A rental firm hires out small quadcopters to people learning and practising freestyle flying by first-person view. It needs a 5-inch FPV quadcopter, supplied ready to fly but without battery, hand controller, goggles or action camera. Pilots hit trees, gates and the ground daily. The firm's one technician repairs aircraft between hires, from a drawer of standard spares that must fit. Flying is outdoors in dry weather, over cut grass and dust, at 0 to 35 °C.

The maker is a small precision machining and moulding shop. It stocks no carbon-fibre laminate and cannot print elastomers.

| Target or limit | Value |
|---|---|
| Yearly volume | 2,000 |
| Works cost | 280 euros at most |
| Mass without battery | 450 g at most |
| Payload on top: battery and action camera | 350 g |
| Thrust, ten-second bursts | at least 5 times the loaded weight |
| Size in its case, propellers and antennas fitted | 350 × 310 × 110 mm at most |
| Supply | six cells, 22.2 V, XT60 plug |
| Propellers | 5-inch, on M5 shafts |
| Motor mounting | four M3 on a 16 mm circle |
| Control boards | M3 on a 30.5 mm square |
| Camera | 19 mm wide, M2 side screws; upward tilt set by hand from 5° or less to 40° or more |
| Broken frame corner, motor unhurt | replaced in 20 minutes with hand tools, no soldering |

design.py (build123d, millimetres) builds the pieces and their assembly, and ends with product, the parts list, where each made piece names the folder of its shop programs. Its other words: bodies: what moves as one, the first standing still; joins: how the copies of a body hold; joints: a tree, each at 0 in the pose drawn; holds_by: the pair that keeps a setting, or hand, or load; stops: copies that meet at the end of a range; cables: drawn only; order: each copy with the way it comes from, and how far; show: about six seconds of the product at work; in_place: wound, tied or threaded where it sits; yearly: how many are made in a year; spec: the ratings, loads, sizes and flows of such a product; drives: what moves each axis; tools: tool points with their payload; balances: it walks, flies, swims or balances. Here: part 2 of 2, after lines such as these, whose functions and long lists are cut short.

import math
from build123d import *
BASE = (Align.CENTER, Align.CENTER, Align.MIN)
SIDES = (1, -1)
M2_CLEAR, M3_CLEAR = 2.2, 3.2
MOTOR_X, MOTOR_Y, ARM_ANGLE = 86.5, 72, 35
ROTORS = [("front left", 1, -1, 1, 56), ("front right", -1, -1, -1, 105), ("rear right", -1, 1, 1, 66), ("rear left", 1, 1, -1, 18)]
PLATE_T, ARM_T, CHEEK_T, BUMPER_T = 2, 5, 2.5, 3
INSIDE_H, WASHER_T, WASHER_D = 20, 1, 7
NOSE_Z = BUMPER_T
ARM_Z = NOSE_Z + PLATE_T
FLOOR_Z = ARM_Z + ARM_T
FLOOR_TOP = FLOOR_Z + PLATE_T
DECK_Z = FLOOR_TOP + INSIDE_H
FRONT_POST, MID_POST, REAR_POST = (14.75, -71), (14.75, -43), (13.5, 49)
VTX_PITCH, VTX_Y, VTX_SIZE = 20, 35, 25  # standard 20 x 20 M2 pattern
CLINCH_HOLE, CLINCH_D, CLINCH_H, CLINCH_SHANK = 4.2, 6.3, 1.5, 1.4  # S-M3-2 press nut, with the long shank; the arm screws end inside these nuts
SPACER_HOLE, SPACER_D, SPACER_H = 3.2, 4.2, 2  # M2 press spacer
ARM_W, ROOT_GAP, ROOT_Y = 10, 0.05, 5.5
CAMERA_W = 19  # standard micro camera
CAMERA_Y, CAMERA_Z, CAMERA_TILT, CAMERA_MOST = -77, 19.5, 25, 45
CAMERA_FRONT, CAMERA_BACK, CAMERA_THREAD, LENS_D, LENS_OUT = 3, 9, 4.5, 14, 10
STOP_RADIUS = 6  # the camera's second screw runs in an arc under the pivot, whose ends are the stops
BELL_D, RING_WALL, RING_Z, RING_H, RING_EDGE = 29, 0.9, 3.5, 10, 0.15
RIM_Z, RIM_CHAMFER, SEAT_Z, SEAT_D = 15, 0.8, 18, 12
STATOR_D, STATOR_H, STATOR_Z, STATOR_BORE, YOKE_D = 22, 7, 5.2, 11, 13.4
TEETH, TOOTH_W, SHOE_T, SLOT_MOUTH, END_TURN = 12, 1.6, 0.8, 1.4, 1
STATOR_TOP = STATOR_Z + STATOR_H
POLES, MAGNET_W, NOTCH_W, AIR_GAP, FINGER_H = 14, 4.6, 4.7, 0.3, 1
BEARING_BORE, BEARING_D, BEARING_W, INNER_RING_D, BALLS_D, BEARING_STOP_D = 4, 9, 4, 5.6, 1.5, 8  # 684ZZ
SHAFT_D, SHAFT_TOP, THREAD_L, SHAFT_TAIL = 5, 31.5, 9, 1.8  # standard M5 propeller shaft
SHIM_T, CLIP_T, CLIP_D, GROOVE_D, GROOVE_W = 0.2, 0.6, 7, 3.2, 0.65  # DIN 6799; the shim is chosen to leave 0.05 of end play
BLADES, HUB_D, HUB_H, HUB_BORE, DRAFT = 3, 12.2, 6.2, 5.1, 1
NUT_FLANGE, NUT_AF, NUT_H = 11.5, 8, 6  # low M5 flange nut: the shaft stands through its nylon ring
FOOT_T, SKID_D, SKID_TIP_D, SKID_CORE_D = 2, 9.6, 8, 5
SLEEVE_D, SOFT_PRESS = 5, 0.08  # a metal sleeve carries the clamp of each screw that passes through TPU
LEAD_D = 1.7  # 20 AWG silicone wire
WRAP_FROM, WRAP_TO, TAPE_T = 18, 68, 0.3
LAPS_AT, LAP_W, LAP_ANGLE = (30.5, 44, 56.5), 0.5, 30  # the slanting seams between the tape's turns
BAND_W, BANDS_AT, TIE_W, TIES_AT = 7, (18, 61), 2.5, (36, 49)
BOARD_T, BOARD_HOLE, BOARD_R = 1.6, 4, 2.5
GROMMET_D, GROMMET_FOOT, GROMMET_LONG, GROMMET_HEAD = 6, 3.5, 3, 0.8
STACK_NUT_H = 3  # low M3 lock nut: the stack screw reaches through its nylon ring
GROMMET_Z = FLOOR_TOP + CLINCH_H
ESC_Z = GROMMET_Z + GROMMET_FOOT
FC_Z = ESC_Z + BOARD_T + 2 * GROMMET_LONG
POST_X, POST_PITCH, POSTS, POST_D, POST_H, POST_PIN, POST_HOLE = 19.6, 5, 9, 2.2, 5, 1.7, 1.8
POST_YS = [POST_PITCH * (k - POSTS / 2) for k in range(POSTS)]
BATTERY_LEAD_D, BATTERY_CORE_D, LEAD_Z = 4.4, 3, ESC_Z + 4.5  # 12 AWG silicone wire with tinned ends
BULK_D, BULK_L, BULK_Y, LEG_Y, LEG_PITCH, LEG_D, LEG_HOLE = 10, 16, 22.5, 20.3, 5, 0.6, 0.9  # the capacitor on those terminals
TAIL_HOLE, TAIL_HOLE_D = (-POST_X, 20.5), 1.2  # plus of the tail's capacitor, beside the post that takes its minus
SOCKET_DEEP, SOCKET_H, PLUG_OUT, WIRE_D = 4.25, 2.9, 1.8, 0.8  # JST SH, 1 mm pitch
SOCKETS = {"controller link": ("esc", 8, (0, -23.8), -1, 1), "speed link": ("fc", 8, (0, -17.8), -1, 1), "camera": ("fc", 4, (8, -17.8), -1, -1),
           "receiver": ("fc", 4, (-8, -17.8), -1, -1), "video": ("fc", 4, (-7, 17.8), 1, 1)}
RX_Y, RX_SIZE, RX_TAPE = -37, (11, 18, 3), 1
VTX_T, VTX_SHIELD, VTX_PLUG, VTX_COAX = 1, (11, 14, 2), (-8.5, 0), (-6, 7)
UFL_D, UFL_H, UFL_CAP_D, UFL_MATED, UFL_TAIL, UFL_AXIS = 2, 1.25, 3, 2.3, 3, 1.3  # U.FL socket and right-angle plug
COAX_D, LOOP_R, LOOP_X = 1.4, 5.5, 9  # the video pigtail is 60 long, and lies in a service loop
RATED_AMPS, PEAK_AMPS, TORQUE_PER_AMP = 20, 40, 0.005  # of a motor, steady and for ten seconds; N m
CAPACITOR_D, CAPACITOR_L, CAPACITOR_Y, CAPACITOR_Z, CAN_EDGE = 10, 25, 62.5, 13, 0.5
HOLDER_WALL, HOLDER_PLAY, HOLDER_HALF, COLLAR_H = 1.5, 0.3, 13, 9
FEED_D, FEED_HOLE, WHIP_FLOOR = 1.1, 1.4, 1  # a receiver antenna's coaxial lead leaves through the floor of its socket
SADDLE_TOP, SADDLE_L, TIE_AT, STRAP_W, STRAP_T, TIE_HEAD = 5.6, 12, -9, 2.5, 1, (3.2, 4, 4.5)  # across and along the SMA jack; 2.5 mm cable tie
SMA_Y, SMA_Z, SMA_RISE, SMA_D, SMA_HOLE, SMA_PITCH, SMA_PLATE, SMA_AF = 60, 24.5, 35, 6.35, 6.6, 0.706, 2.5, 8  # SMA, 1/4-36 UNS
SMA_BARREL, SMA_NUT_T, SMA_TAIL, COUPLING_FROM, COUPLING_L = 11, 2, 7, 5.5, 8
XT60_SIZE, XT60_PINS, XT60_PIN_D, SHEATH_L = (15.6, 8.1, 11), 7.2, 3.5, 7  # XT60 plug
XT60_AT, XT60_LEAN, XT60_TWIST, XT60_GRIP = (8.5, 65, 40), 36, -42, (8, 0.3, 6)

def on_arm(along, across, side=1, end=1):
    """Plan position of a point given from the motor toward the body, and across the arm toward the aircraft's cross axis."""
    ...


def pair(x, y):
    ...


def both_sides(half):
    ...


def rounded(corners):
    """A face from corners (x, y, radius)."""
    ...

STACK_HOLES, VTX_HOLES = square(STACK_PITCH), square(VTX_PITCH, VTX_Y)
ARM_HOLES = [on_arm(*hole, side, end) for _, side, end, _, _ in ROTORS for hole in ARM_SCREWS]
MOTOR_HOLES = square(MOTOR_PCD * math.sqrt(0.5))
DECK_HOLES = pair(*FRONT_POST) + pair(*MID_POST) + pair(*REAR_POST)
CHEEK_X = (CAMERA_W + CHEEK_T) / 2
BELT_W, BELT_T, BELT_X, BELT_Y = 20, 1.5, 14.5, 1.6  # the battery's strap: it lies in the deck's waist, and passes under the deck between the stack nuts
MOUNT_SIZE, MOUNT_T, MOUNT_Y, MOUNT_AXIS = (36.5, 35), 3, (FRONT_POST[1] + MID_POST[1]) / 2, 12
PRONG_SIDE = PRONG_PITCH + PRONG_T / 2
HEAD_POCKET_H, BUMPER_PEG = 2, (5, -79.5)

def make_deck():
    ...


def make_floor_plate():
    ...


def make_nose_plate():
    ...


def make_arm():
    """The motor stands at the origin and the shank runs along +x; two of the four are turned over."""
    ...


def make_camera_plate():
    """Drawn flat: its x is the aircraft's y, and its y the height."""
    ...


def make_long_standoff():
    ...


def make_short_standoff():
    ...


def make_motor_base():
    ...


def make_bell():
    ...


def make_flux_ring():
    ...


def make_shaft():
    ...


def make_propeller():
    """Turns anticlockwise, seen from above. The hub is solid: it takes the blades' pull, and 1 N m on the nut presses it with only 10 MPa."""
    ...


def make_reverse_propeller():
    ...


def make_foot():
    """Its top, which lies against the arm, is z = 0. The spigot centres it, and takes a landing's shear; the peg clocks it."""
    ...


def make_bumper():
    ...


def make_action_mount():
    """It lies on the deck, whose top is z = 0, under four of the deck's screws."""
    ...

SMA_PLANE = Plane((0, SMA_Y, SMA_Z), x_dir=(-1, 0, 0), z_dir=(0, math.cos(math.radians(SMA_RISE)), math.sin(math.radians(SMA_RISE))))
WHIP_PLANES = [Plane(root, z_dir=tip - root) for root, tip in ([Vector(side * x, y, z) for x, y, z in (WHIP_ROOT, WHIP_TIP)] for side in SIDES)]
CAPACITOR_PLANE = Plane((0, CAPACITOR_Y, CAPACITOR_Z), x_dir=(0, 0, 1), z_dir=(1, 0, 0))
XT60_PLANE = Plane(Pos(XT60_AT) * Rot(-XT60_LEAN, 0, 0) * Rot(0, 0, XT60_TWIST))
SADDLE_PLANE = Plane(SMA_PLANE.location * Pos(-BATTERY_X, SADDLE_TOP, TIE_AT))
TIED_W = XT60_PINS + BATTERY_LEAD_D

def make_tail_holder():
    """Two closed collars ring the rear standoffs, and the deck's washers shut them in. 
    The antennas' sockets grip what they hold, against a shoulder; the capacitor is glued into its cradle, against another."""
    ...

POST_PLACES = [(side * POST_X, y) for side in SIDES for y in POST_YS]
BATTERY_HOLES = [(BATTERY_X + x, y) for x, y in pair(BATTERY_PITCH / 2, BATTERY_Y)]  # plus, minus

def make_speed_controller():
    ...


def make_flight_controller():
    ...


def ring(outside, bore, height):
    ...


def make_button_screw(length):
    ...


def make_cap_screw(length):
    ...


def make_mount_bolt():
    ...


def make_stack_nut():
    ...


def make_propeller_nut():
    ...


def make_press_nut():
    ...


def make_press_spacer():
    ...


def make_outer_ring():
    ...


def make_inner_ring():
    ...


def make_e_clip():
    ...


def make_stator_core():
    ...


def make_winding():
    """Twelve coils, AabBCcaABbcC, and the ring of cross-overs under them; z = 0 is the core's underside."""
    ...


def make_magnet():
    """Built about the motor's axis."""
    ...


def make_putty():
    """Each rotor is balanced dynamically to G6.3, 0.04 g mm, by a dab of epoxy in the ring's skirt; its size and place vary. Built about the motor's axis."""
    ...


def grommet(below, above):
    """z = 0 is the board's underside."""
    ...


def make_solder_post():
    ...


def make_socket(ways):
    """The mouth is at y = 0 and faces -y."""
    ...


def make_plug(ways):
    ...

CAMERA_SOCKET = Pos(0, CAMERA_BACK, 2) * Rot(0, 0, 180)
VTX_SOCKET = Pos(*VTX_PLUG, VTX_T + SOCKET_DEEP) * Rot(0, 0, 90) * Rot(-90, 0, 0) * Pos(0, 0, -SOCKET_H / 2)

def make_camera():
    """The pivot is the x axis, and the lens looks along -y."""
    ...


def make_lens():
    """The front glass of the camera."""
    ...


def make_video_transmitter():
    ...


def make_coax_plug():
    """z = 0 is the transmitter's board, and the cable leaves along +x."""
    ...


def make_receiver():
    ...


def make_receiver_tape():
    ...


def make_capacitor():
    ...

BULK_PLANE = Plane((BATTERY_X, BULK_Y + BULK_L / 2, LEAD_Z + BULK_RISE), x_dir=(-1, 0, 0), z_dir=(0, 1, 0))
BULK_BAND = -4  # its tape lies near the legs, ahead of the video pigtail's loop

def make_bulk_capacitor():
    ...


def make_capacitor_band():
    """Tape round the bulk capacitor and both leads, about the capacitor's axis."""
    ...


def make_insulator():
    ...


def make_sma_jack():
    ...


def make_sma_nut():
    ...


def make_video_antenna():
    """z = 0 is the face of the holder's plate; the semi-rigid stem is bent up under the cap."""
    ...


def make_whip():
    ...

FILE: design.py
def xt60_outline(grow):
    w, h = XT60_SIZE[0] / 2 + grow, XT60_SIZE[1] / 2 + grow
    return rounded([(w, -h, 0.5), (w, h, 0.5), (2.6 - w, h, 0.5), (-w, h - 2.6, 0.5), (-w, 2.6 - h, 0.5), (2.6 - w, -h, 0.5)])


def make_xt60_plug():
    """The male plug: plus is at the square end."""
    with BuildPart() as plug:
        extrude(xt60_outline(0), amount=XT60_SIZE[2])
        extrude(Pos(0, 0, XT60_SIZE[2]) * xt60_outline(-0.7), amount=-8, mode=Mode.SUBTRACT)
        with GridLocations(XT60_PINS, 1, 2, 1):
            add(make_xt60_pin(), mode=Mode.SUBTRACT)
        with Locations(*[(0.8, side * (XT60_SIZE[1] - XT60_GRIP[1]) / 2, XT60_SIZE[2] / 2) for side in SIDES]):
            Box(*XT60_GRIP, mode=Mode.SUBTRACT)
    return plug.part


def make_xt60_pin():
    with BuildPart() as pin:
        Cylinder(XT60_PIN_D / 2, XT60_SIZE[2] - 1, align=BASE)
        chamfer(pin.edges().group_by(Axis.Z)[-1], 0.6)
        with Locations((0, 0, 1.5)):  # the plug is moulded round this collar
            Cylinder(XT60_PIN_D / 2 + 0.5, 1)
    return pin.part


def make_xt60_sheath():
    with BuildPart() as sheath:
        extrude(xt60_outline(-0.7), amount=SHEATH_L)
        with GridLocations(XT60_PINS, 1, 2, 1):
            Hole(BATTERY_LEAD_D / 2)
    return sheath.part


def battery_lead(side):
    """From its hole in the speed controller, over the video transmitter and the tail holder's saddle, to the plug; side is +1 for plus."""
    (x, y), bend = BATTERY_HOLES[SIDES.index(side)], LEAD_Z - ESC_Z - BOARD_T
    saddle = [SADDLE_PLANE.from_local_coords((-side * XT60_PINS / 2, BATTERY_LEAD_D / 2, z)) for z in (-STRAP_W, 1 - TIE_AT)]
    pin = Plane(XT60_PLANE.location * Pos(side * XT60_PINS / 2, 0))
    with BuildPart() as lead:
        with BuildLine():
            stub = Line((x, y, ESC_Z - 0.2), (x, y, ESC_Z + BOARD_T))
            bare = TangentArc(stub @ 1, (x, y + bend, LEAD_Z), tangent=stub % 1)
        with BuildSketch(Plane(stub @ 0)):
            Circle(BATTERY_CORE_D / 2)
        sweep()
        with BuildLine():
            run, tied = Line(bare @ 1, (x, BULK_Y + BULK_L - 0.5, LEAD_Z)), Line(*saddle)
            Spline(run @ 1, tied @ 0, tangents=[run % 1, tied % 0])
            Spline(tied @ 1, pin.origin, tangents=[tied % 1, pin.z_dir])
        with BuildSketch(Plane(run @ 0, z_dir=run % 0)):
            Circle(BATTERY_LEAD_D / 2)
        sweep()
        with Locations(pin):
            Cylinder(BATTERY_LEAD_D / 2 - 0.1, SHEATH_L, align=BASE)
    return lead.part


def make_red_lead():
    return battery_lead(1)


def make_black_lead():
    return battery_lead(-1)


def make_lead_tie():
    """The strain relief: it draws both leads down on the saddle, so that a pull on the plug goes into the standoffs. y = 0 is the saddle's top."""
    half, r = TIED_W / 2, BATTERY_LEAD_D / 2
    with BuildPart() as tie:
        with BuildSketch():
            held = rounded(both_sides([(half, -HOLDER_WALL, 0), (half, 2 * r, r)]))
            offset(held, amount=STRAP_T)
            add(held, mode=Mode.SUBTRACT)
        extrude(amount=STRAP_W / 2, both=True)
        with Locations((half + STRAP_T / 2, 0.2)):
            Box(*TIE_HEAD, align=(Align.MIN, Align.MIN, Align.CENTER))
    return tie.part


def make_battery_strap():
    """Drawn closed on the bare deck, without the length that goes over the battery; z = 0 is the middle of the deck's thickness."""
    with BuildPart() as strap:
        with BuildSketch(Plane.XZ):
            Rectangle(2 * (BELT_X + BELT_T), PLATE_T + 2 * BELT_T)
            Rectangle(2 * BELT_X, PLATE_T, mode=Mode.SUBTRACT)
        extrude(amount=BELT_W / 2, both=True)
    return strap.part


def bundle(grow):
    """The section of an arm with its three leads on top; z = 0 is the arm's underside."""
    w, crown = ARM_W / 2, 1.5 * LEAD_D + 0.3
    with BuildSketch(Plane.YZ) as shape:
        Polygon((-w, 0), (w, 0), (w, ARM_T), (crown, ARM_T + LEAD_D + 0.2), (-crown, ARM_T + LEAD_D + 0.2), (-w, ARM_T), align=None)
        if grow:
            offset(amount=grow)
    return shape.sketch


def tape(length, inside, thick):
    with BuildPart() as wound:
        extrude(bundle(inside + thick), amount=length, dir=(1, 0, 0))
        extrude(bundle(inside), amount=length, dir=(1, 0, 0), mode=Mode.SUBTRACT)
    return wound.part


def make_arm_wrap():
    with BuildPart() as seams:
        with Locations(*[(along - WRAP_FROM, 0) for along in LAPS_AT]):
            Box(LAP_W, 2 * ARM_W, 4 * ARM_T, rotation=(0, 0, LAP_ANGLE))
        extrude(bundle(TAPE_T / 2), amount=WRAP_TO, dir=(1, 0, 0), mode=Mode.SUBTRACT)
    with BuildPart() as wrap:
        add(tape(WRAP_TO - WRAP_FROM, 0, TAPE_T))
        add(seams.part, mode=Mode.SUBTRACT)
    return wrap.part


def make_tape_band():
    return tape(BAND_W, TAPE_T, 0.6)


def make_narrow_band():
    return tape(TIE_W, TAPE_T, 0.5)


# ---- Places
def arm_frame(side, end, z):
    """At the motor's axis, with x along the arm."""
    return Pos(side * MOTOR_X, end * MOTOR_Y, z) * Rot(0, 0, math.degrees(math.atan2(-end * math.sin(math.radians(ARM_ANGLE)), -side * math.cos(math.radians(ARM_ANGLE)))))


UNDER = Rot(180, 0, 0)
ARMS = [arm_frame(side, end, ARM_Z) for _, side, end, _, _ in ROTORS]
STATORS = [arm_frame(side, end, FLOOR_Z) for _, side, end, _, _ in ROTORS]
SPINNING = [Pos(side * MOTOR_X, end * MOTOR_Y, FLOOR_Z) * Rot(0, 0, blade) for _, side, end, _, blade in ROTORS]
BEARING_ZS = (0, STATOR_TOP - BEARING_W)
CAMERA = Pos(0, CAMERA_Y, CAMERA_Z) * Rot(-CAMERA_TILT, 0, 0)
VTX = Pos(0, VTX_Y, FLOOR_TOP + SPACER_H)
COAX_PLUG = VTX * Pos(*VTX_COAX, VTX_T)
SOCKET_AT = {name: Pos(x, y, {"esc": ESC_Z, "fc": FC_Z}[board] + BOARD_T * (face > 0)) * Rot(0, 0, 90 + 90 * way) * Rot(0, 90 - 90 * face, 0)
             for name, (board, _, (x, y), way, face) in SOCKETS.items()}
PLUG_AT = {**SOCKET_AT, "at camera": CAMERA * CAMERA_SOCKET, "at transmitter": VTX * VTX_SOCKET}
WIDE, NARROW = ["controller link", "speed link"], ["camera", "receiver", "video"]

if __name__ == "__main__":
    arm, cheek, base, bell, flux_ring, shaft, foot = make_arm(), make_camera_plate(), make_motor_base(), make_bell(), make_flux_ring(), make_shaft(), make_foot()
    long_standoff, short_standoff, propeller, reverse_propeller = make_long_standoff(), make_short_standoff(), make_propeller(), make_reverse_propeller()
    core, winding, magnet, clip, propeller_nut = make_stator_core(), make_winding(), make_magnet(), make_e_clip(), make_propeller_nut()
    outer_ring, inner_ring = make_outer_ring(), make_inner_ring()
    shim, washer = ring(INNER_RING_D - 0.1, BEARING_BORE + 0.05, SHIM_T), ring(WASHER_D, M3_CLEAR, WASHER_T)
    foot_sleeve, bumper_sleeve, putty = ring(SLEEVE_D, M3_CLEAR, FOOT_T), ring(SLEEVE_D, M3_CLEAR, BUMPER_T - HEAD_POCKET_H), make_putty()
    m3 = {length: make_button_screw(length) for length in (8, 10, 12, 20)}
    m2 = {length: make_cap_screw(length) for length in (4, 6)}
    press_nut, spacer, stack_nut, post, whip = make_press_nut(), make_press_spacer(), make_stack_nut(), make_solder_post(), make_whip()
    long_grommet, short_grommet, xt60_pin = grommet(GROMMET_FOOT, GROMMET_LONG), grommet(GROMMET_LONG, GROMMET_HEAD), make_xt60_pin()
    wrap, band, narrow_band = make_arm_wrap(), make_tape_band(), make_narrow_band()
    sockets, plugs = {ways: make_socket(ways) for ways in (4, 8)}, {ways: make_plug(ways) for ways in (4, 8)}
    assembly = Compound(children=[
        Location((0, 0, NOSE_Z)) * make_nose_plate(),  # Nose plate-1
        Location((0, 0, FLOOR_Z)) * make_floor_plate(),  # Floor plate-1
        Location((0, 0, DECK_Z)) * make_deck(),  # Deck-1
        *[at * (Pos() if side == end else Pos(0, 0, ARM_T) * UNDER) * arm for at, (_, side, end, _, _) in zip(ARMS, ROTORS)],  # Arm
        *[Plane.YZ.offset(side * CHEEK_X - CHEEK_T / 2).location * cheek for side in SIDES],  # Camera plate
        *[Pos(x, y, ARM_Z) * long_standoff for x, y in pair(*FRONT_POST)],  # Long standoff
        *[Pos(x, y, FLOOR_TOP) * short_standoff for x, y in DECK_HOLES[2:]],  # Short standoff
        *[Pos(x, y, DECK_Z - WASHER_T) * washer for x, y in DECK_HOLES],  # Gold washer
        *[Pos(x, y, DECK_Z + PLATE_T) * m3[8] for x, y in DECK_HOLES[4:]],  # Deck screw
        Location((0, MOUNT_Y, DECK_Z + PLATE_T)) * make_action_mount(),  # Action mount-1
        *[Pos(x, y, DECK_Z + PLATE_T + MOUNT_T) * m3[12] for x, y in DECK_HOLES[:4]],  # Mount screw
        Pos(-PRONG_SIDE, MOUNT_Y, DECK_Z + PLATE_T + MOUNT_AXIS) * Rot(0, -90, 0) * make_mount_bolt(),  # Mount bolt-1
        Pos(PRONG_SIDE, MOUNT_Y, DECK_Z + PLATE_T + MOUNT_AXIS) * Rot(0, 90, 0) * propeller_nut,  # Mount nut-1
        Location((0, BELT_Y, DECK_Z + PLATE_T / 2)) * make_battery_strap(),  # Battery strap-1
        *[Pos(x, y, FLOOR_Z) * UNDER * m3[8] for x, y in DECK_HOLES[2:]],  # Standoff screw
        *[Pos(x, y, HEAD_POCKET_H) * UNDER * m3[8] for x, y in pair(*FRONT_POST)],  # Bumper screw
        *[Pos(x, y, FLOOR_TOP) * press_nut for x, y in ARM_HOLES + STACK_HOLES],  # Press nut
        *[Pos(x, y, NOSE_Z) * UNDER * m3[10] for x, y in ARM_HOLES],  # Arm screw
        *[Pos(x, y, FLOOR_Z) * UNDER * m3[20] for x, y in STACK_HOLES],  # Stack screw
        Location((0, 0, GROMMET_Z)) * make_insulator(),  # Insulator-1
        Location((0, 0, 0)) * make_bumper(),  # Bumper-1
        *[Pos(x, y, HEAD_POCKET_H) * bumper_sleeve for x, y in pair(*FRONT_POST)],  # Bumper sleeve
        *[at * foot for at in ARMS],  # Foot
        *[at * Pos(x, y, -FOOT_T) * foot_sleeve for at in ARMS for x, y in MOTOR_HOLES],  # Foot sleeve
        *[at * Pos(x, y, -FOOT_T) * UNDER * m3[10] for at in ARMS for x, y in MOTOR_HOLES],  # Motor screw
        *[at * base for at in STATORS],  # Motor base
        *[at * Pos(0, 0, STATOR_Z) * core for at in STATORS],  # Stator core
        *[at * Pos(0, 0, STATOR_Z) * winding for at in STATORS],  # Stator winding
        *[at * Pos(0, 0, z) * outer_ring for at in STATORS for z in BEARING_ZS],  # Bearing outer ring
        *[at * Pos(0, 0, z) * inner_ring for at in SPINNING for z in BEARING_ZS],  # Bearing inner ring
        *[at * shaft for at in SPINNING],  # Shaft
        *[at * bell for at in SPINNING],  # Bell
        *[at * Pos(0, 0, RING_Z) * flux_ring for at in SPINNING],  # Flux ring
        *[at * Rot(0, 0, k * 360 / POLES) * Pos(0, 0, STATOR_Z) * magnet for at in SPINNING for k in range(POLES)],  # Magnet
        *[at * Pos(0, 0, STATOR_Z) * putty for at in SPINNING],  # Balancing putty
        *[at * Pos(0, 0, -SHIM_T) * shim for at in SPINNING],  # Shim
        *[at * Pos(0, 0, -SHIM_T - CLIP_T) * clip for at in SPINNING],  # E-clip
        *[at * Pos(0, 0, SEAT_Z) * propeller for at, rotor in zip(SPINNING, ROTORS) if rotor[3] > 0],  # Propeller
        *[at * Pos(0, 0, SEAT_Z) * reverse_propeller for at, rotor in zip(SPINNING, ROTORS) if rotor[3] < 0],  # Reverse propeller
        *[at * Pos(0, 0, SEAT_Z + HUB_H) * propeller_nut for at in SPINNING],  # Propeller nut
        *[at * Pos(WRAP_FROM, 0, 0) * wrap for at in ARMS],  # Arm wrap
        *[at * Pos(along, 0, 0) * band for at in ARMS for along in BANDS_AT],  # Tape band
        *[at * Pos(along, 0, 0) * narrow_band for at in ARMS for along in TIES_AT],  # Narrow band
        Location((0, 0, ESC_Z)) * make_speed_controller(),  # Speed controller-1
        Location((0, 0, FC_Z)) * make_flight_controller(),  # Flight controller-1
        *[Pos(x, y, ESC_Z) * long_grommet for x, y in STACK_HOLES],  # Long grommet
        *[Pos(x, y, FC_Z) * short_grommet for x, y in STACK_HOLES],  # Short grommet
        *[Pos(x, y, FC_Z + BOARD_T + GROMMET_HEAD) * stack_nut for x, y in STACK_HOLES],  # Stack nut
        *[Pos(x, y, ESC_Z + BOARD_T) * post for x, y in POST_PLACES],  # Solder post
        *[SOCKET_AT[name] * sockets[8] for name in WIDE],  # Eight-way socket
        *[SOCKET_AT[name] * sockets[4] for name in NARROW],  # Four-way socket
        *[PLUG_AT[name] * plugs[8] for name in WIDE],  # Eight-way plug
        *[PLUG_AT[name] * plugs[4] for name in NARROW + ["at camera", "at transmitter"]],  # Four-way plug
        CAMERA * make_camera(),  # Camera-1
        CAMERA * Rot(90, 0, 0) * Pos(0, 0, LENS_OUT - 1.4) * make_lens(),  # Camera lens-1
        *[CAMERA * Pos(side * (CAMERA_W / 2 + CHEEK_T), 0, -drop) * Rot(0, side * 90, 0) * m2[6] for drop in (0, STOP_RADIUS) for side in SIDES],  # Camera screw
        *[Pos(x, y, FLOOR_TOP) * spacer for x, y in VTX_HOLES],  # Press spacer
        VTX * make_video_transmitter(),  # Video transmitter-1
        *[Pos(x, y, FLOOR_TOP + SPACER_H + VTX_T) * m2[4] for x, y in VTX_HOLES],  # Transmitter screw
        COAX_PLUG * make_coax_plug(),  # Coax plug-1
        Location((0, RX_Y, FLOOR_TOP)) * make_receiver_tape(),  # Receiver tape-1
        Location((0, RX_Y, FLOOR_TOP + RX_TAPE)) * make_receiver(),  # Receiver-1
        Location((0, 0, 0)) * make_tail_holder(),  # Tail holder-1
        CAPACITOR_PLANE.location * make_capacitor(),  # Capacitor-1
        SMA_PLANE.location * make_sma_jack(),  # SMA jack-1
        SMA_PLANE.offset(SMA_PLATE).location * make_sma_nut(),  # SMA nut-1
        SMA_PLANE.location * make_video_antenna(),  # Video antenna-1
        *[plane.location * whip for plane in WHIP_PLANES],  # Receiver antenna
        XT60_PLANE.offset(SHEATH_L).location * make_xt60_plug(),  # XT60 plug-1
        *[XT60_PLANE.location * Pos(x, y, SHEATH_L) * xt60_pin for x, y in pair(XT60_PINS / 2, 0)],  # XT60 pin
        XT60_PLANE.location * make_xt60_sheath(),  # XT60 sheath-1
        Location((0, 0, 0)) * make_red_lead(),  # Red battery lead-1
        Location((0, 0, 0)) * make_black_lead(),  # Black battery lead-1
        Location((0, 0, 0)) * make_bulk_capacitor(),  # Bulk capacitor-1
        BULK_PLANE.offset(BULK_BAND).location * make_capacitor_band(),  # Capacitor band-1
        SADDLE_PLANE.location * make_lead_tie(),  # Lead tie-1
    ])


def copies(name, count, first=1):
    return [f"{name}-{k}" for k in range(first, first + count)]


def of_motor(name, motor, each=1):
    """The copies of a piece that belong to motor 0 to 3."""
    return copies(name, each, motor * each + 1)


def propeller_of(motor):
    return f"{'Propeller' if ROTORS[motor][3] > 0 else 'Reverse propeller'}-{motor // 2 + 1}"


def put(what, way, travel=40):
    return {"put": what if isinstance(what, list) else [what], "from": list(way), "travel": travel}


def cable(d, finish, *stations):
    """Stations are (point, direction), or (point, direction, body) off the frame."""
    return {"d": d, "finish": finish, "through": [[s[2] if len(s) > 2 else "frame", list(s[0]), list(Vector(s[1]).normalized())] for s in stations]}


def at_plug(name, way, x=0):
    """Where a wire enters a plug, x to the left of its middle, and its direction: way is +1 out of it and -1 into it."""
    plane = Plane(PLUG_AT[name])
    return plane.from_local_coords((0, -PLUG_OUT, SOCKET_H / 2)) + Vector(x, 0, 0), -way * plane.y_dir


def poles(ways):
    return [k - (ways - 1) / 2 for k in range(ways)]


def motor_lead(side, end, k):
    """From under the winding, along the arm beneath the tape, over the floor plate's edge and its press nut, to its post on the speed controller; k = -1, 0, 1."""
    across, low, post_y = k * (LEAD_D + 0.05), FLOOR_Z + LEAD_D / 2 + 0.1, (1.5 - k) * POST_PITCH
    inward = Vector(*on_arm(1, 0, side, end), 0) - Vector(*on_arm(0, 0, side, end), 0)
    return cable(LEAD_D, "black rubber",
                 ((*on_arm(8.5, across, side, end), FLOOR_Z + STATOR_Z - END_TURN - 0.5), inward + Vector(0, 0, -0.8)),
                 ((*on_arm(15.5, across, side, end), low), inward), ((*on_arm(WRAP_TO - 1, across, side, end), low), inward),
                 ((side * (25 + across), end * (22 - 1.2 * across), ESC_Z + 1.5), (-0.3 * side, -end, 0.1)),
                 ((side * (POST_X + 2.7), end * (post_y + 5.7), ESC_Z + 2.7), (-0.3 * side, -end, 0.3)),
                 ((side * (POST_X + 1), end * (post_y + 0.7), ESC_Z + 3), (-0.4 * side, -end, -0.1)))


def whip_feed(side):
    plane, z = WHIP_PLANES[SIDES.index(side)], FLOOR_TOP + 0.7
    return cable(FEED_D, "black rubber", ((side * 2.5, RX_Y + RX_SIZE[1] / 2, z + 1.2), (0, 1, 0)), ((side * 2.5, -18, z), (0, 1, 0)), ((side * 3.5, 46, z), (0, 1, 0)),
                 ((side * 3.6, 49.3, 14.1), (0, 1, 1)), ((side * 3.8, 50.8, 17.6), (0.05 * side, 0.1, 1)), ((side * 4.7, 52.6, 22.3), (0.35 * side, 0.8, 0.9)),
                 (plane.offset(-WHIP_FLOOR).origin, plane.z_dir), (plane.origin, plane.z_dir))


def video_pigtail():
    """Its loop lies flat on the transmitter's shield, shut in by the battery's leads above. It is plugged on before the tail holder is slid down, and no bend of the holder draws it taut."""
    x, rear, board = COAX_PLUG.position
    low, high = board + UFL_AXIS, board + VTX_SHIELD[2] + COAX_D / 2 + 0.1

    def turned(centre, angle):
        """So far round the loop, which climbs onto the shield in its first half turn."""
        sin, cos = math.sin(math.radians(angle)), math.cos(math.radians(angle))
        rise = (high - low) / 2 if angle < 180 else 0
        return (centre + LOOP_R * sin, rear - LOOP_R * (1 - cos), high - rise * (1 + cos)), (cos, -sin, rise * sin / LOOP_R)

    return cable(COAX_D, "black rubber", ((x + UFL_TAIL, rear, low), (1, 0, 0)), *[turned(LOOP_X, angle) for angle in range(0, 181, 45)],
                 *[turned(LOOP_R, angle) for angle in range(180, 271, 45)], ((0, rear + 4, high), AFT), (SMA_PLANE.offset(-SMA_TAIL).origin, SMA_PLANE.z_dir))


def capacitor_wire(finish, way, *last):
    """The tail capacitor's two wires run one on the other, outside the rear right standoff, to the speed controller; way is +1 for the upper."""
    off = way * (LEAD_D + 0.1) / 2
    return cable(LEAD_D, finish, ((-CAPACITOR_L / 2, CAPACITOR_Y, CAPACITOR_Z + way * LEG_PITCH / 2), (-1, 0, 0)), ((-POST_X, CAPACITOR_Y - 7, CAPACITOR_Z + 3 + off), (0, -1, 0.3)),
                 ((-POST_X, VTX_Y, ESC_Z + 5 + off), FORE), *last)


def motor_steps(m):
    """A motor and its foot are built on the bench, and are screwed to their arm before the next is begun."""
    base, bell, shaft = f"Motor base-{m + 1}", f"Bell-{m + 1}", f"Shaft-{m + 1}"
    outer, inner, mouth = of_motor("Bearing outer ring", m, 2), of_motor("Bearing inner ring", m, 2), Plane(SPINNING[m]).x_dir
    return [{"group": f"motor {m + 1}", "steps": [
        {"put": [base]}, put([outer[0], inner[0]], DOWN, 10), put([outer[1], inner[1]], UP, 10), put(of_motor("Stator core", m) + of_motor("Stator winding", m), UP, 15),
        {"group": f"rotor {m + 1}", "steps": [{"put": [bell]}, put(shaft, DOWN, 25), put(of_motor("Flux ring", m), DOWN, 20), put(of_motor("Magnet", m, POLES), DOWN, 20),
                                              put(of_motor("Balancing putty", m), DOWN, 10)]},
        put(f"@rotor {m + 1}", UP, 20), put(of_motor("Shim", m), DOWN, 5), put(of_motor("E-clip", m), -mouth, 20)]},
        {"group": f"foot {m + 1}", "steps": [{"put": of_motor("Foot", m)}, put(of_motor("Foot sleeve", m, 4), DOWN, 6)]},
        put(f"@foot {m + 1}", DOWN, 8), put(f"@motor {m + 1}", UP, 20), put(of_motor("Motor screw", m, 4), DOWN, 14)]


UP, DOWN, FORE, AFT = (0, 0, 1), (0, 0, -1), (0, -1, 0), (0, 1, 0)
MOTORS = range(len(ROTORS))
CARBON = {"material": "carbon fibre", "finish": "#2b2c2e plastic"}
BLACK_METAL = "black anodised aluminium"
STATOR, PIGTAIL = "wound motor stator 2207, 12 teeth, 1850 rpm/V, 24 V 40 A", "XT60 battery pigtail 60 A with 12 AWG silicone leads"
BATTERY_LEADS = ["Red battery lead-1", "Black battery lead-1"]
FPV_CAMERA = "FPV micro camera 19 mm, 5 V 0.6 W"
CAMERA_PLUG_WAY = -Plane(PLUG_AT["at camera"]).y_dir

product = {
    "name": "5-inch FPV quadcopter",
    "yearly": 2000,
    "balances": True,
    "pieces": {
        "Nose plate": {"folder": "nose_plate", **CARBON},
        "Floor plate": {"folder": "floor_plate", **CARBON},
        "Deck": {"folder": "deck", **CARBON},
        "Arm": {"folder": "arm", **CARBON},
        "Camera plate": {"folder": "camera_plate", **CARBON},
        "Long standoff": {"folder": "long_standoff", "material": "aluminium 6061-T6", "finish": "dark grey anodised aluminium"},
        "Short standoff": {"folder": "short_standoff", "material": "aluminium 6061-T6", "finish": "dark grey anodised aluminium"},
        "Motor base": {"folder": "motor_base", "material": "aluminium 7075-T6", "finish": BLACK_METAL},
        "Bell": {"folder": "bell", "material": "aluminium 7075-T6", "finish": BLACK_METAL},
        "Flux ring": {"folder": "flux_ring", "material": "mild steel S235", "finish": "blackened steel"},
        "Shaft": {"folder": "shaft", "material": "stainless steel 420", "finish": "stainless steel"},
        "Propeller": {"folder": "propeller", "material": "PA6-GF30", "finish": "#151517 plastic"},
        "Reverse propeller": {"folder": "reverse_propeller", "material": "PA6-GF30", "finish": "#151517 plastic"},
        "Foot": {"folder": "foot", "material": "TPU", "finish": "black plastic"},
        "Bumper": {"folder": "bumper", "material": "TPU", "finish": "black plastic"},
        "Tail holder": {"folder": "tail_holder", "material": "PA12", "finish": "black plastic"},
        "Action mount": {"folder": "action_mount", "material": "PA12", "finish": "black plastic"},
        "Speed controller": {"folder": "speed_controller", "material": "FR4", "finish": "black plastic"},
        "Flight controller": {"folder": "flight_controller", "material": "FR4", "finish": "black plastic"},
        "Deck screw": {"bought": "ISO7380 M3x8", "finish": "blackened steel"},
        "Mount screw": {"bought": "ISO7380 M3x12", "finish": "blackened steel"},
        "Mount bolt": {"bought": "ISO7380 M5x25", "finish": "blackened steel"},
        "Standoff screw": {"bought": "ISO7380 M3x8", "finish": "blackened steel"},
        "Bumper screw": {"bought": "ISO7380 M3x8", "finish": "blackened steel"},
        "Motor screw": {"bought": "ISO7380 M3x10", "finish": "blackened steel"},
        "Arm screw": {"bought": "ISO7380 M3x10", "finish": "blackened steel"},
        "Stack screw": {"bought": "ISO7380 M3x20", "finish": "blackened steel"},
        "Camera screw": {"bought": "ISO4762 M2x6", "finish": "blackened steel"},
        "Transmitter screw": {"bought": "ISO4762 M2x4", "finish": "brass"},
        "Press nut": {"bought": "self-clinching nut S-M3-2, 1.4 shank", "material": "steel", "finish": "zinc steel", "grams": 0.35,
                      "threads": [{"male": False, "d": 3, "pitch": 0.5, "from": [0, 0, CLINCH_H], "to": [0, 0, -CLINCH_SHANK]}]},
        "E-clip": {"bought": "DIN6799 3.2"},
        "Bearing outer ring": {"bought": "BEARING 684"},
        "Bearing inner ring": {"bought": "BEARING 684"},
        "Shim": {"bought": "shim washer 4 x 5.5 x 0.2", "material": "brass", "finish": "brass", "grams": 0.02},
        "Gold washer": {"bought": "anodised washer M3, 7 x 1", "material": "aluminium", "finish": "#d9962a anodised aluminium", "grams": 0.08},

        "Foot sleeve": {"bought": "plain spacer M3, 5 x 3.2 x 2", "material": "aluminium", "finish": BLACK_METAL, "grams": 0.06},
        "Bumper sleeve": {"bought": "plain spacer M3, 5 x 3.2 x 1", "material": "aluminium", "finish": BLACK_METAL, "grams": 0.03},
        "Press spacer": {"bought": "knurled press-in spacer M2 x 2", "material": "brass", "finish": "brass", "grams": 0.25,
                         "threads": [{"male": False, "d": 2, "pitch": 0.4, "from": [0, 0, SPACER_H], "to": [0, 0, -1.8]}]},
        "Propeller nut": {"bought": "low flanged nylon-insert lock nut M5", "material": "steel", "finish": "stainless steel", "grams": 1.7,
                          "threads": [{"male": False, "d": SHAFT_D, "pitch": 0.8, "from": [0, 0, 0], "to": [0, 0, NUT_H]}]},
        "Mount nut": {"bought": "low flanged nylon-insert lock nut M5", "material": "steel", "finish": "stainless steel", "grams": 1.7,
                      "threads": [{"male": False, "d": SHAFT_D, "pitch": 0.8, "from": [0, 0, 0], "to": [0, 0, NUT_H]}]},
        "Stack nut": {"bought": "low nylon-insert lock nut M3, 5.5 x 3", "material": "steel", "finish": "brass", "grams": 0.35,
                      "threads": [{"male": False, "d": 3, "pitch": 0.5, "from": [0, 0, 0], "to": [0, 0, STACK_NUT_H]}]},
        "Stator core": {"bought": STATOR, "material": "electrical steel", "finish": "#2c3a34 paint", "grams": 7.5},
        "Stator winding": {"bought": STATOR, "material": "copper", "finish": "copper", "grams": 6},
        "Magnet": {"bought": "arc magnet N52H 7 x 4.6 x 2.3", "material": "neodymium", "finish": "nickel", "grams": 0.55},
        "Balancing putty": {"bought": "two-part epoxy balancing putty", "material": "resin", "finish": "#3a6ea8 plastic", "grams": 0.03},
        "Arm wrap": {"bought": "cloth harness tape 19 mm", "material": "fabric", "finish": "#161616 plastic", "grams": 0.5},
        "Tape band": {"bought": "PVC tape 7 mm", "material": "PVC", "finish": "#202022 plastic", "grams": 0.2},
        "Narrow band": {"bought": "PVC tape 2.5 mm", "material": "PVC", "finish": "#202022 plastic", "grams": 0.06},
        "Capacitor band": {"bought": "PVC tape 7 mm", "material": "PVC", "finish": "#202022 plastic", "grams": 0.12},
        "Insulator": {"bought": "self-adhesive insulating film 0.25 mm", "material": "PC", "finish": "#202022 plastic", "grams": 0.25},
        "Lead tie": {"bought": "cable tie 2.5 x 100, 80 N", "material": "PA6", "finish": "black plastic", "grams": 0.15},
        "Battery strap": {"bought": "hook-and-loop battery strap 20 x 250", "material": "fabric", "finish": "#161616 plastic", "grams": 6},
        "Long grommet": {"bought": "damping grommet M3 x 8.1 for a 4 mm hole", "material": "silicone", "finish": "#e08a28 plastic", "grams": 0.17},
        "Short grommet": {"bought": "damping grommet M3 x 5.4 for a 4 mm hole", "material": "silicone", "finish": "#e08a28 plastic", "grams": 0.11},
        "Solder post": {"bought": "gilded solder terminal post 2.2 x 5", "material": "brass", "finish": "brass", "grams": 0.2},
        "Eight-way socket": {"bought": "JST SH socket SM08B-SRSS-TB", "material": "PA6", "finish": "#d8d2c0 plastic", "grams": 0.15},
        "Four-way socket": {"bought": "JST SH socket SM04B-SRSS-TB", "material": "PA6", "finish": "#d8d2c0 plastic", "grams": 0.1},
        "Eight-way plug": {"bought": "JST SH plug SHR-08V", "material": "PBT", "finish": "white plastic", "grams": 0.1},
        "Four-way plug": {"bought": "JST SH plug SHR-04V", "material": "PBT", "finish": "white plastic", "grams": 0.06},
        "Camera": {"bought": FPV_CAMERA, "material": "ABS", "finish": "#101012 plastic", "grams": 8.5,
                   "threads": [{"male": False, "d": 2, "pitch": 0.4, "from": [side * CAMERA_W / 2, 0, -drop], "to": [side * (CAMERA_W / 2 - CAMERA_THREAD), 0, -drop]}
                               for drop in (0, STOP_RADIUS) for side in SIDES]},
        "Camera lens": {"bought": FPV_CAMERA, "material": "glass", "finish": "clear", "grams": 0.1},
        "Video transmitter": {"bought": "5.8 GHz video transmitter module 20 x 20, 9 V 3 W", "material": "FR4", "finish": "#26262a plastic", "grams": 6},
        "Receiver": {"bought": "2.4 GHz diversity radio receiver module, 5 V 0.5 W", "material": "FR4", "finish": "black plastic", "grams": 1.5},
        "Receiver tape": {"bought": "double-sided foam tape 1 mm", "material": "foam", "finish": "dark grey plastic", "grams": 0.05},
        "Receiver antenna": {"bought": "2.4 GHz antenna in a ball-tipped tube", "material": "PA6", "finish": "black plastic", "grams": 0.6},
        "Capacitor": {"bought": "low-ESR electrolytic capacitor 1000 uF 35 V, 10 x 25", "material": "aluminium", "finish": "black plastic", "grams": 3.5},
        "Bulk capacitor": {"bought": "low-ESR electrolytic capacitor 470 uF 35 V, 10 x 16", "material": "aluminium", "finish": "black plastic", "grams": 2},
        "SMA jack": {"bought": "SMA bulkhead jack on a 60 mm coaxial pigtail", "material": "brass", "finish": "brass", "grams": 3,
                     "threads": [{"male": True, "d": SMA_D, "pitch": SMA_PITCH, "from": [0, 0, 0], "to": [0, 0, SMA_BARREL]}]},
        "Coax plug": {"bought": "U.FL right-angle plug, crimped on the video pigtail", "material": "brass", "finish": "brass", "grams": 0.05},
        "SMA nut": {"bought": "SMA panel nut 1/4-36", "material": "brass", "finish": "brass", "grams": 0.4,
                    "threads": [{"male": False, "d": SMA_D, "pitch": SMA_PITCH, "from": [0, 0, 0], "to": [0, 0, SMA_NUT_T]}]},
        "Video antenna": {"bought": "5.8 GHz circularly polarised antenna, SMA", "material": "PC", "finish": "#121214 plastic", "grams": 11,
                          "threads": [{"male": False, "d": SMA_D, "pitch": SMA_PITCH, "from": [0, 0, COUPLING_FROM], "to": [0, 0, SMA_BARREL]}]},
        "XT60 plug": {"bought": PIGTAIL, "material": "PA6", "finish": "#f6b80f plastic", "grams": 1.5},
        "XT60 pin": {"bought": PIGTAIL, "material": "brass", "finish": "brass", "grams": 1},
        "XT60 sheath": {"bought": PIGTAIL, "material": "PA6", "finish": "#1c1c1e plastic", "grams": 0.8},
        "Red battery lead": {"bought": PIGTAIL, "material": "copper", "finish": "#d81e1e plastic", "grams": 3},
        "Black battery lead": {"bought": PIGTAIL, "material": "copper", "finish": "black plastic", "grams": 3},
    },
    "bodies": {
        "frame": ["Nose plate-1"],
        **{f"{ROTORS[m][0]} rotor": [propeller_of(m), *of_motor("Magnet", m, POLES), *of_motor("Bearing inner ring", m, 2),
                                     *[f"{name}-{m + 1}" for name in ("Shaft", "Bell", "Flux ring", "Balancing putty", "Shim", "E-clip", "Propeller nut")]] for m in MOTORS},
        "camera": ["Camera-1", "Camera lens-1", "Four-way plug-4", *copies("Camera screw", 4)],
    },
    # The camera's four screws go in dry: they are slackened to set the tilt, and its case is ABS
    # Every other screw that has no lock nut goes in with medium thread lock, for which there is no join
    "joins": [
        # their shanks bite into the laminate by a knurl, which isn't drawn
        *[[nut, "Floor plate-1", "press"] for nut in copies("Press nut", 12) + copies("Press spacer", 4)],
        # a tighter fit would pinch the bearings, so they also get retaining compound
        *[[outer, f"Motor base-{m + 1}", "press"] for m in MOTORS for outer in of_motor("Bearing outer ring", m, 2)],
        *[[f"Stator core-{m + 1}", f"Motor base-{m + 1}", "glue"] for m in MOTORS],
        # the flux ring is also bonded, with the magnets' epoxy, and keyed by the magnets between the bell's fingers
        *[[f"{name}-{m + 1}", f"Bell-{m + 1}", "press"] for m in MOTORS for name in ("Shaft", "Flux ring")],
        *[[magnet, f"Flux ring-{m + 1}", "glue"] for m in MOTORS for magnet in of_motor("Magnet", m, POLES)],
        *[[f"Balancing putty-{m + 1}", f"Flux ring-{m + 1}", "glue"] for m in MOTORS],
        *[[sleeve, f"Foot-{m + 1}", "press"] for m in MOTORS for sleeve in of_motor("Foot sleeve", m, 4)],
        *[[sleeve, "Bumper-1", "press"] for sleeve in copies("Bumper sleeve", 2)],
        *[["Tail holder-1", standoff, "press"] for standoff in copies("Short standoff", 2, 3)],
        *[[f"Arm wrap-{m + 1}", f"Arm-{m + 1}", "glue"] for m in MOTORS],
        *[[band, f"Arm wrap-{m + 1}", "glue"] for m in MOTORS for band in of_motor("Tape band", m, 2) + of_motor("Narrow band", m, 2)],
        *[[part, "Speed controller-1", "solder"] for part in copies("Solder post", 2 * POSTS) + ["Eight-way socket-1", "Bulk capacitor-1", *BATTERY_LEADS]],
        *[["Lead tie-1", part, "tie"] for part in ["Tail holder-1", *BATTERY_LEADS]],
        *[["Capacitor band-1", part, "tie"] for part in ["Bulk capacitor-1", *BATTERY_LEADS]],
        *[[lead, pin, "solder"] for lead, pin in zip(BATTERY_LEADS, copies("XT60 pin", 2))],
        ["XT60 sheath-1", "XT60 plug-1", "snap"],  # its barbs aren't drawn
        *[[part, "Flight controller-1", "solder"] for part in copies("Four-way socket", 3) + ["Eight-way socket-2"]],
        *[[plug, socket, "press"] for plug, socket in zip(copies("Eight-way plug", 2) + copies("Four-way plug", 5),
                                                          copies("Eight-way socket", 2) + copies("Four-way socket", 3) + ["Camera-1", "Video transmitter-1"])],
        ["Coax plug-1", "Video transmitter-1", "press"],
        *[["Insulator-1", nut, "glue"] for nut in copies("Press nut", 8)[1::2]],
        ["Receiver tape-1", "Floor plate-1", "glue"], ["Receiver-1", "Receiver tape-1", "glue"],
        ["Capacitor-1", "Tail holder-1", "glue"],
        ["Battery strap-1", "Deck-1", "tie"],
        *[[whip, "Tail holder-1", "press"] for whip in copies("Receiver antenna", 2)],
    ],
    "joints": [
        *[{"name": name, "type": "hinge", "on": "frame", "moves": f"{name} rotor", "at": [side * MOTOR_X, end * MOTOR_Y, FLOOR_Z + STATOR_TOP / 2], "axis": [0, 0, spin]}
          for name, side, end, spin, _ in ROTORS],
        {"name": "camera tilt", "type": "hinge", "on": "frame", "moves": "camera", "at": [0, CAMERA_Y, CAMERA_Z], "axis": [-1, 0, 0],
         "range": [-CAMERA_TILT, CAMERA_MOST - CAMERA_TILT], "holds_by": ["Camera-1", "Camera plate-1"]},  # slacken the four screws, set, tighten
    ],
    "stops": [{"joint": "camera tilt", "at": at, "between": ["Camera screw-3", "Camera plate-1"]} for at in (-CAMERA_TILT, CAMERA_MOST - CAMERA_TILT)],
    # Direct drive. A propeller lifts 12 N at 30,000 rpm and 27 A; the loaded aircraft hovers at 12,000 rpm.
    "drives": [{"joint": ROTORS[m][0], "by": [f"Stator core-{m + 1}", f"Flux ring-{m + 1}"], "rated": RATED_AMPS * TORQUE_PER_AMP, "peak": PEAK_AMPS * TORQUE_PER_AMP,
                "speed": 180000, "brake": False} for m in MOTORS],
    "tools": [{"on": "Deck-1", "at": [0, 0, DECK_Z + PLATE_T], "payload_kg": 0.35}],  # battery and action camera
    # Rails
    #   VBAT  22.2 V (25.2 V full): battery, XT60, red and black leads, current shunt, speed controller. The motors' rated 4 x 20 A is reached at 70 % duty, 56 A from the
    #         battery: plug and leads bear 60 A steady and the peak's 160 A for seconds, the board 80 A steady in the air stream of flight. On its terminals sit 470 uF and a 26 V clamp diode,
    #         and the tail's 1000 uF hangs on a close pair of wires
    #   10 V  0.1 A and 3.3 V 0.1 A: regulators on the speed controller, for its gate drivers and processors
    #   9 V   1 A: converter on the flight controller, fed by the eight-way harness; video transmitter
    #   5 V   1 A: converter on the flight controller, or USB, each through its own diode; camera, receiver, and the 3.3 V regulator of the processor and sensors
    # Loads
    #   each motor: its own bridge of twelve 40 V transistors on the speed controller, by three 20 AWG leads to the posts; commands come down the eight-way harness
    #   gyro, barometer, log memory: on the flight controller, whose USB socket has a TVS array
    #   camera, receiver, video transmitter: a four-way harness each; the antennas by coaxial leads, the video one with a U.FL plug
    #   stop: the radio's arming switch and its failsafe cut all four bridges; pulling the XT60 isolates the aircraft
    #   there is no fuse, as on all such aircraft; the flight controller reads the battery's voltage and current (two shunts with Kelvin taps, 12.5 mV/A), warns, and limits the throttle
    #   the camera's and transmitter's harnesses are drawn as one cord each
    "cables": [
        *[motor_lead(side, end, k) for _, side, end, _, _ in ROTORS for k in (-1, 0, 1)],
        *[cable(WIRE_D, "black rubber", at_plug("controller link", 1, x), ((x, -30, FC_Z - 0.7), UP), ((x, -26, FC_Z + BOARD_T + SOCKET_H / 2), AFT), at_plug("speed link", -1, x)) for x in poles(8)],
        cable(1.6, "black rubber", at_plug("camera", 1), ((8, -32, FC_Z + 3), (-0.2, -1, 0)), ((-1, -44, 21), (-0.3, -1, -0.9)), ((-1.5, -54, 15), FORE),
              (*at_plug("at camera", -1), "camera")),  # the bow is the slack for the whole tilt
        *[cable(WIRE_D, "black rubber", at_plug("receiver", 1, x), ((x - 7.5, -32, FC_Z - 1.6), FORE), ((1.5 * x - 1.5, -42, FLOOR_TOP + RX_TAPE + RX_SIZE[2]), (0.3, -0.5, -1))) for x in poles(4)],
        cable(1.6, "black rubber", at_plug("video", 1), ((-7.7, 28.2, FC_Z + 4), AFT), at_plug("at transmitter", -1)),
        video_pigtail(),
        *[whip_feed(side) for side in SIDES],
        capacitor_wire("black rubber", 1, ((-POST_X, POST_YS[-1] + POST_D / 2, ESC_Z + 5.8), FORE)),
        capacitor_wire("#d81e1e plastic", -1, ((-POST_X, TAIL_HOLE[1] + 3, ESC_Z + 4), FORE), ((*TAIL_HOLE, ESC_Z + BOARD_T), (0, -0.3, -1))),
    ],
    "order": [
        # the arm screws stand up through the nose plate, their heads on the bench, and pilot the arms and the floor; then they are run in
        {"put": ["Nose plate-1"]}, put(copies("Arm screw", 8), DOWN, 14),
        *[put(arm, UP, 12) for arm in copies("Arm", 4)],
        {"group": "floor", "steps": [{"put": ["Floor plate-1"]}, put(copies("Press nut", 12) + copies("Press spacer", 4), UP, 5),
                                     put(copies("Stack screw", 4), DOWN, 24), put(copies("Short standoff", 4), UP, 5), put(copies("Standoff screw", 4), DOWN, 12)]},
        put("@floor", UP, 10),
        {"group": "bumper", "steps": [{"put": ["Bumper-1"]}, put(copies("Bumper sleeve", 2), UP, 5)]},
        put("@bumper", DOWN, 8), put(copies("Bumper screw", 2), DOWN, 12), put(copies("Long standoff", 2), UP, 30),
        *[step for m in MOTORS for step in motor_steps(m)],
        put("Video transmitter-1", UP, 22), put(copies("Transmitter screw", 4), UP, 22), put("Four-way plug-5", UP, 20), put("Receiver tape-1", UP, 22), put("Receiver-1", UP, 22),
        {"group": "tail", "steps": [{"put": ["Tail holder-1"]}, put("Capacitor-1", (-1, 0, 0), 32), put("SMA jack-1", -SMA_PLANE.z_dir, 30), put("SMA nut-1", SMA_PLANE.z_dir, 14),
                                    *[put(whip, plane.z_dir, 14) for whip, plane in zip(copies("Receiver antenna", 2), WHIP_PLANES)]]},
        put("Coax plug-1", UP, 20), put("@tail", UP, 28), put("Insulator-1", UP, 22),
        # the heavy joints are soldered on a hot plate, and trimmed and inspected from below, before the board goes in
        {"group": "speed controller", "steps": [{"put": ["Speed controller-1"]}, put(copies("Solder post", 2 * POSTS) + ["Eight-way socket-1"], UP, 6),
                                                put(["XT60 plug-1", *copies("XT60 pin", 2), "XT60 sheath-1", *BATTERY_LEADS], UP, 10), put("Bulk capacitor-1", UP, 15),
                                                {"put": ["Capacitor band-1"], "in_place": "wound"}, put(copies("Long grommet", 4), UP, 10), put("Eight-way plug-1", FORE, 6)]},
        put("@speed controller", UP, 22), {"put": ["Lead tie-1"], "in_place": "tied"},
        {"group": "flight controller", "steps": [{"put": ["Flight controller-1"]}, put(["Eight-way socket-2", "Four-way socket-3"], UP, 5), put(copies("Four-way socket", 2), DOWN, 5),
                                                 put(copies("Short grommet", 4), UP, 10), put(["Eight-way plug-2", *copies("Four-way plug", 2)], FORE, 6), put("Four-way plug-3", AFT, 6)]},
        put("@flight controller", UP, 15), put(copies("Stack nut", 4), UP, 8),
        {"group": "camera", "steps": [{"put": ["Camera-1", "Camera lens-1"]}, put("Four-way plug-4", CAMERA_PLUG_WAY, 6),
                                      *[put(plate, (side, 0, 0), 10) for plate, side in zip(copies("Camera plate", 2), SIDES)],
                                      *[put(fastener, (side, 0, 0), 10) for fastener, side in zip(copies("Camera screw", 4), 2 * SIDES)]]},
        put("@camera", UP, 35), put(copies("Gold washer", 6), UP, 6), put("Deck-1", UP, 40), put(copies("Deck screw", 2), UP, 12),
        put("Action mount-1", UP, 20), put(copies("Mount screw", 4), UP, 16), put("Mount bolt-1", (-1, 0, 0), 30), put("Mount nut-1", (1, 0, 0), 15),
        {"put": ["Battery strap-1"], "in_place": "tied"},
        {"put": copies("Arm wrap", 4), "in_place": "wound"}, {"put": copies("Tape band", 8) + copies("Narrow band", 8), "in_place": "wound"},
        put("Video antenna-1", SMA_PLANE.z_dir, 20), put([propeller_of(m) for m in MOTORS], UP, 18), put(copies("Propeller nut", 4), UP, 12),
    ],
    "show": [
        {"move": {"camera tilt": -CAMERA_TILT}, "seconds": 0.7},
        {"move": {"camera tilt": CAMERA_MOST - CAMERA_TILT}, "seconds": 1},
        {"move": {"camera tilt": 0}, "seconds": 0.5},
        {"move": {name: 360 for name, *_ in ROTORS}, "seconds": 1.3},
        {"move": {name: 2520 for name, *_ in ROTORS}, "seconds": 3, "steady": True},
    ],
    "spec": {"grams": 435,
             "volts": 22.2, "mates": [["Motor base-1", "PCD 16"], ["Floor plate-1", "holes 30.5"], ["Shaft-1", "M5"]],
             # full throttle: a rotor's thrust (the four arms are alike), and the payload at 9 g
             "loads": [{"on": "Motor base-1", "newtons": 17, "way": list(UP)}, {"on": "Deck-1", "newtons": 32, "way": list(DOWN), "at": [0, 0, DECK_Z + PLATE_T]}]},
}
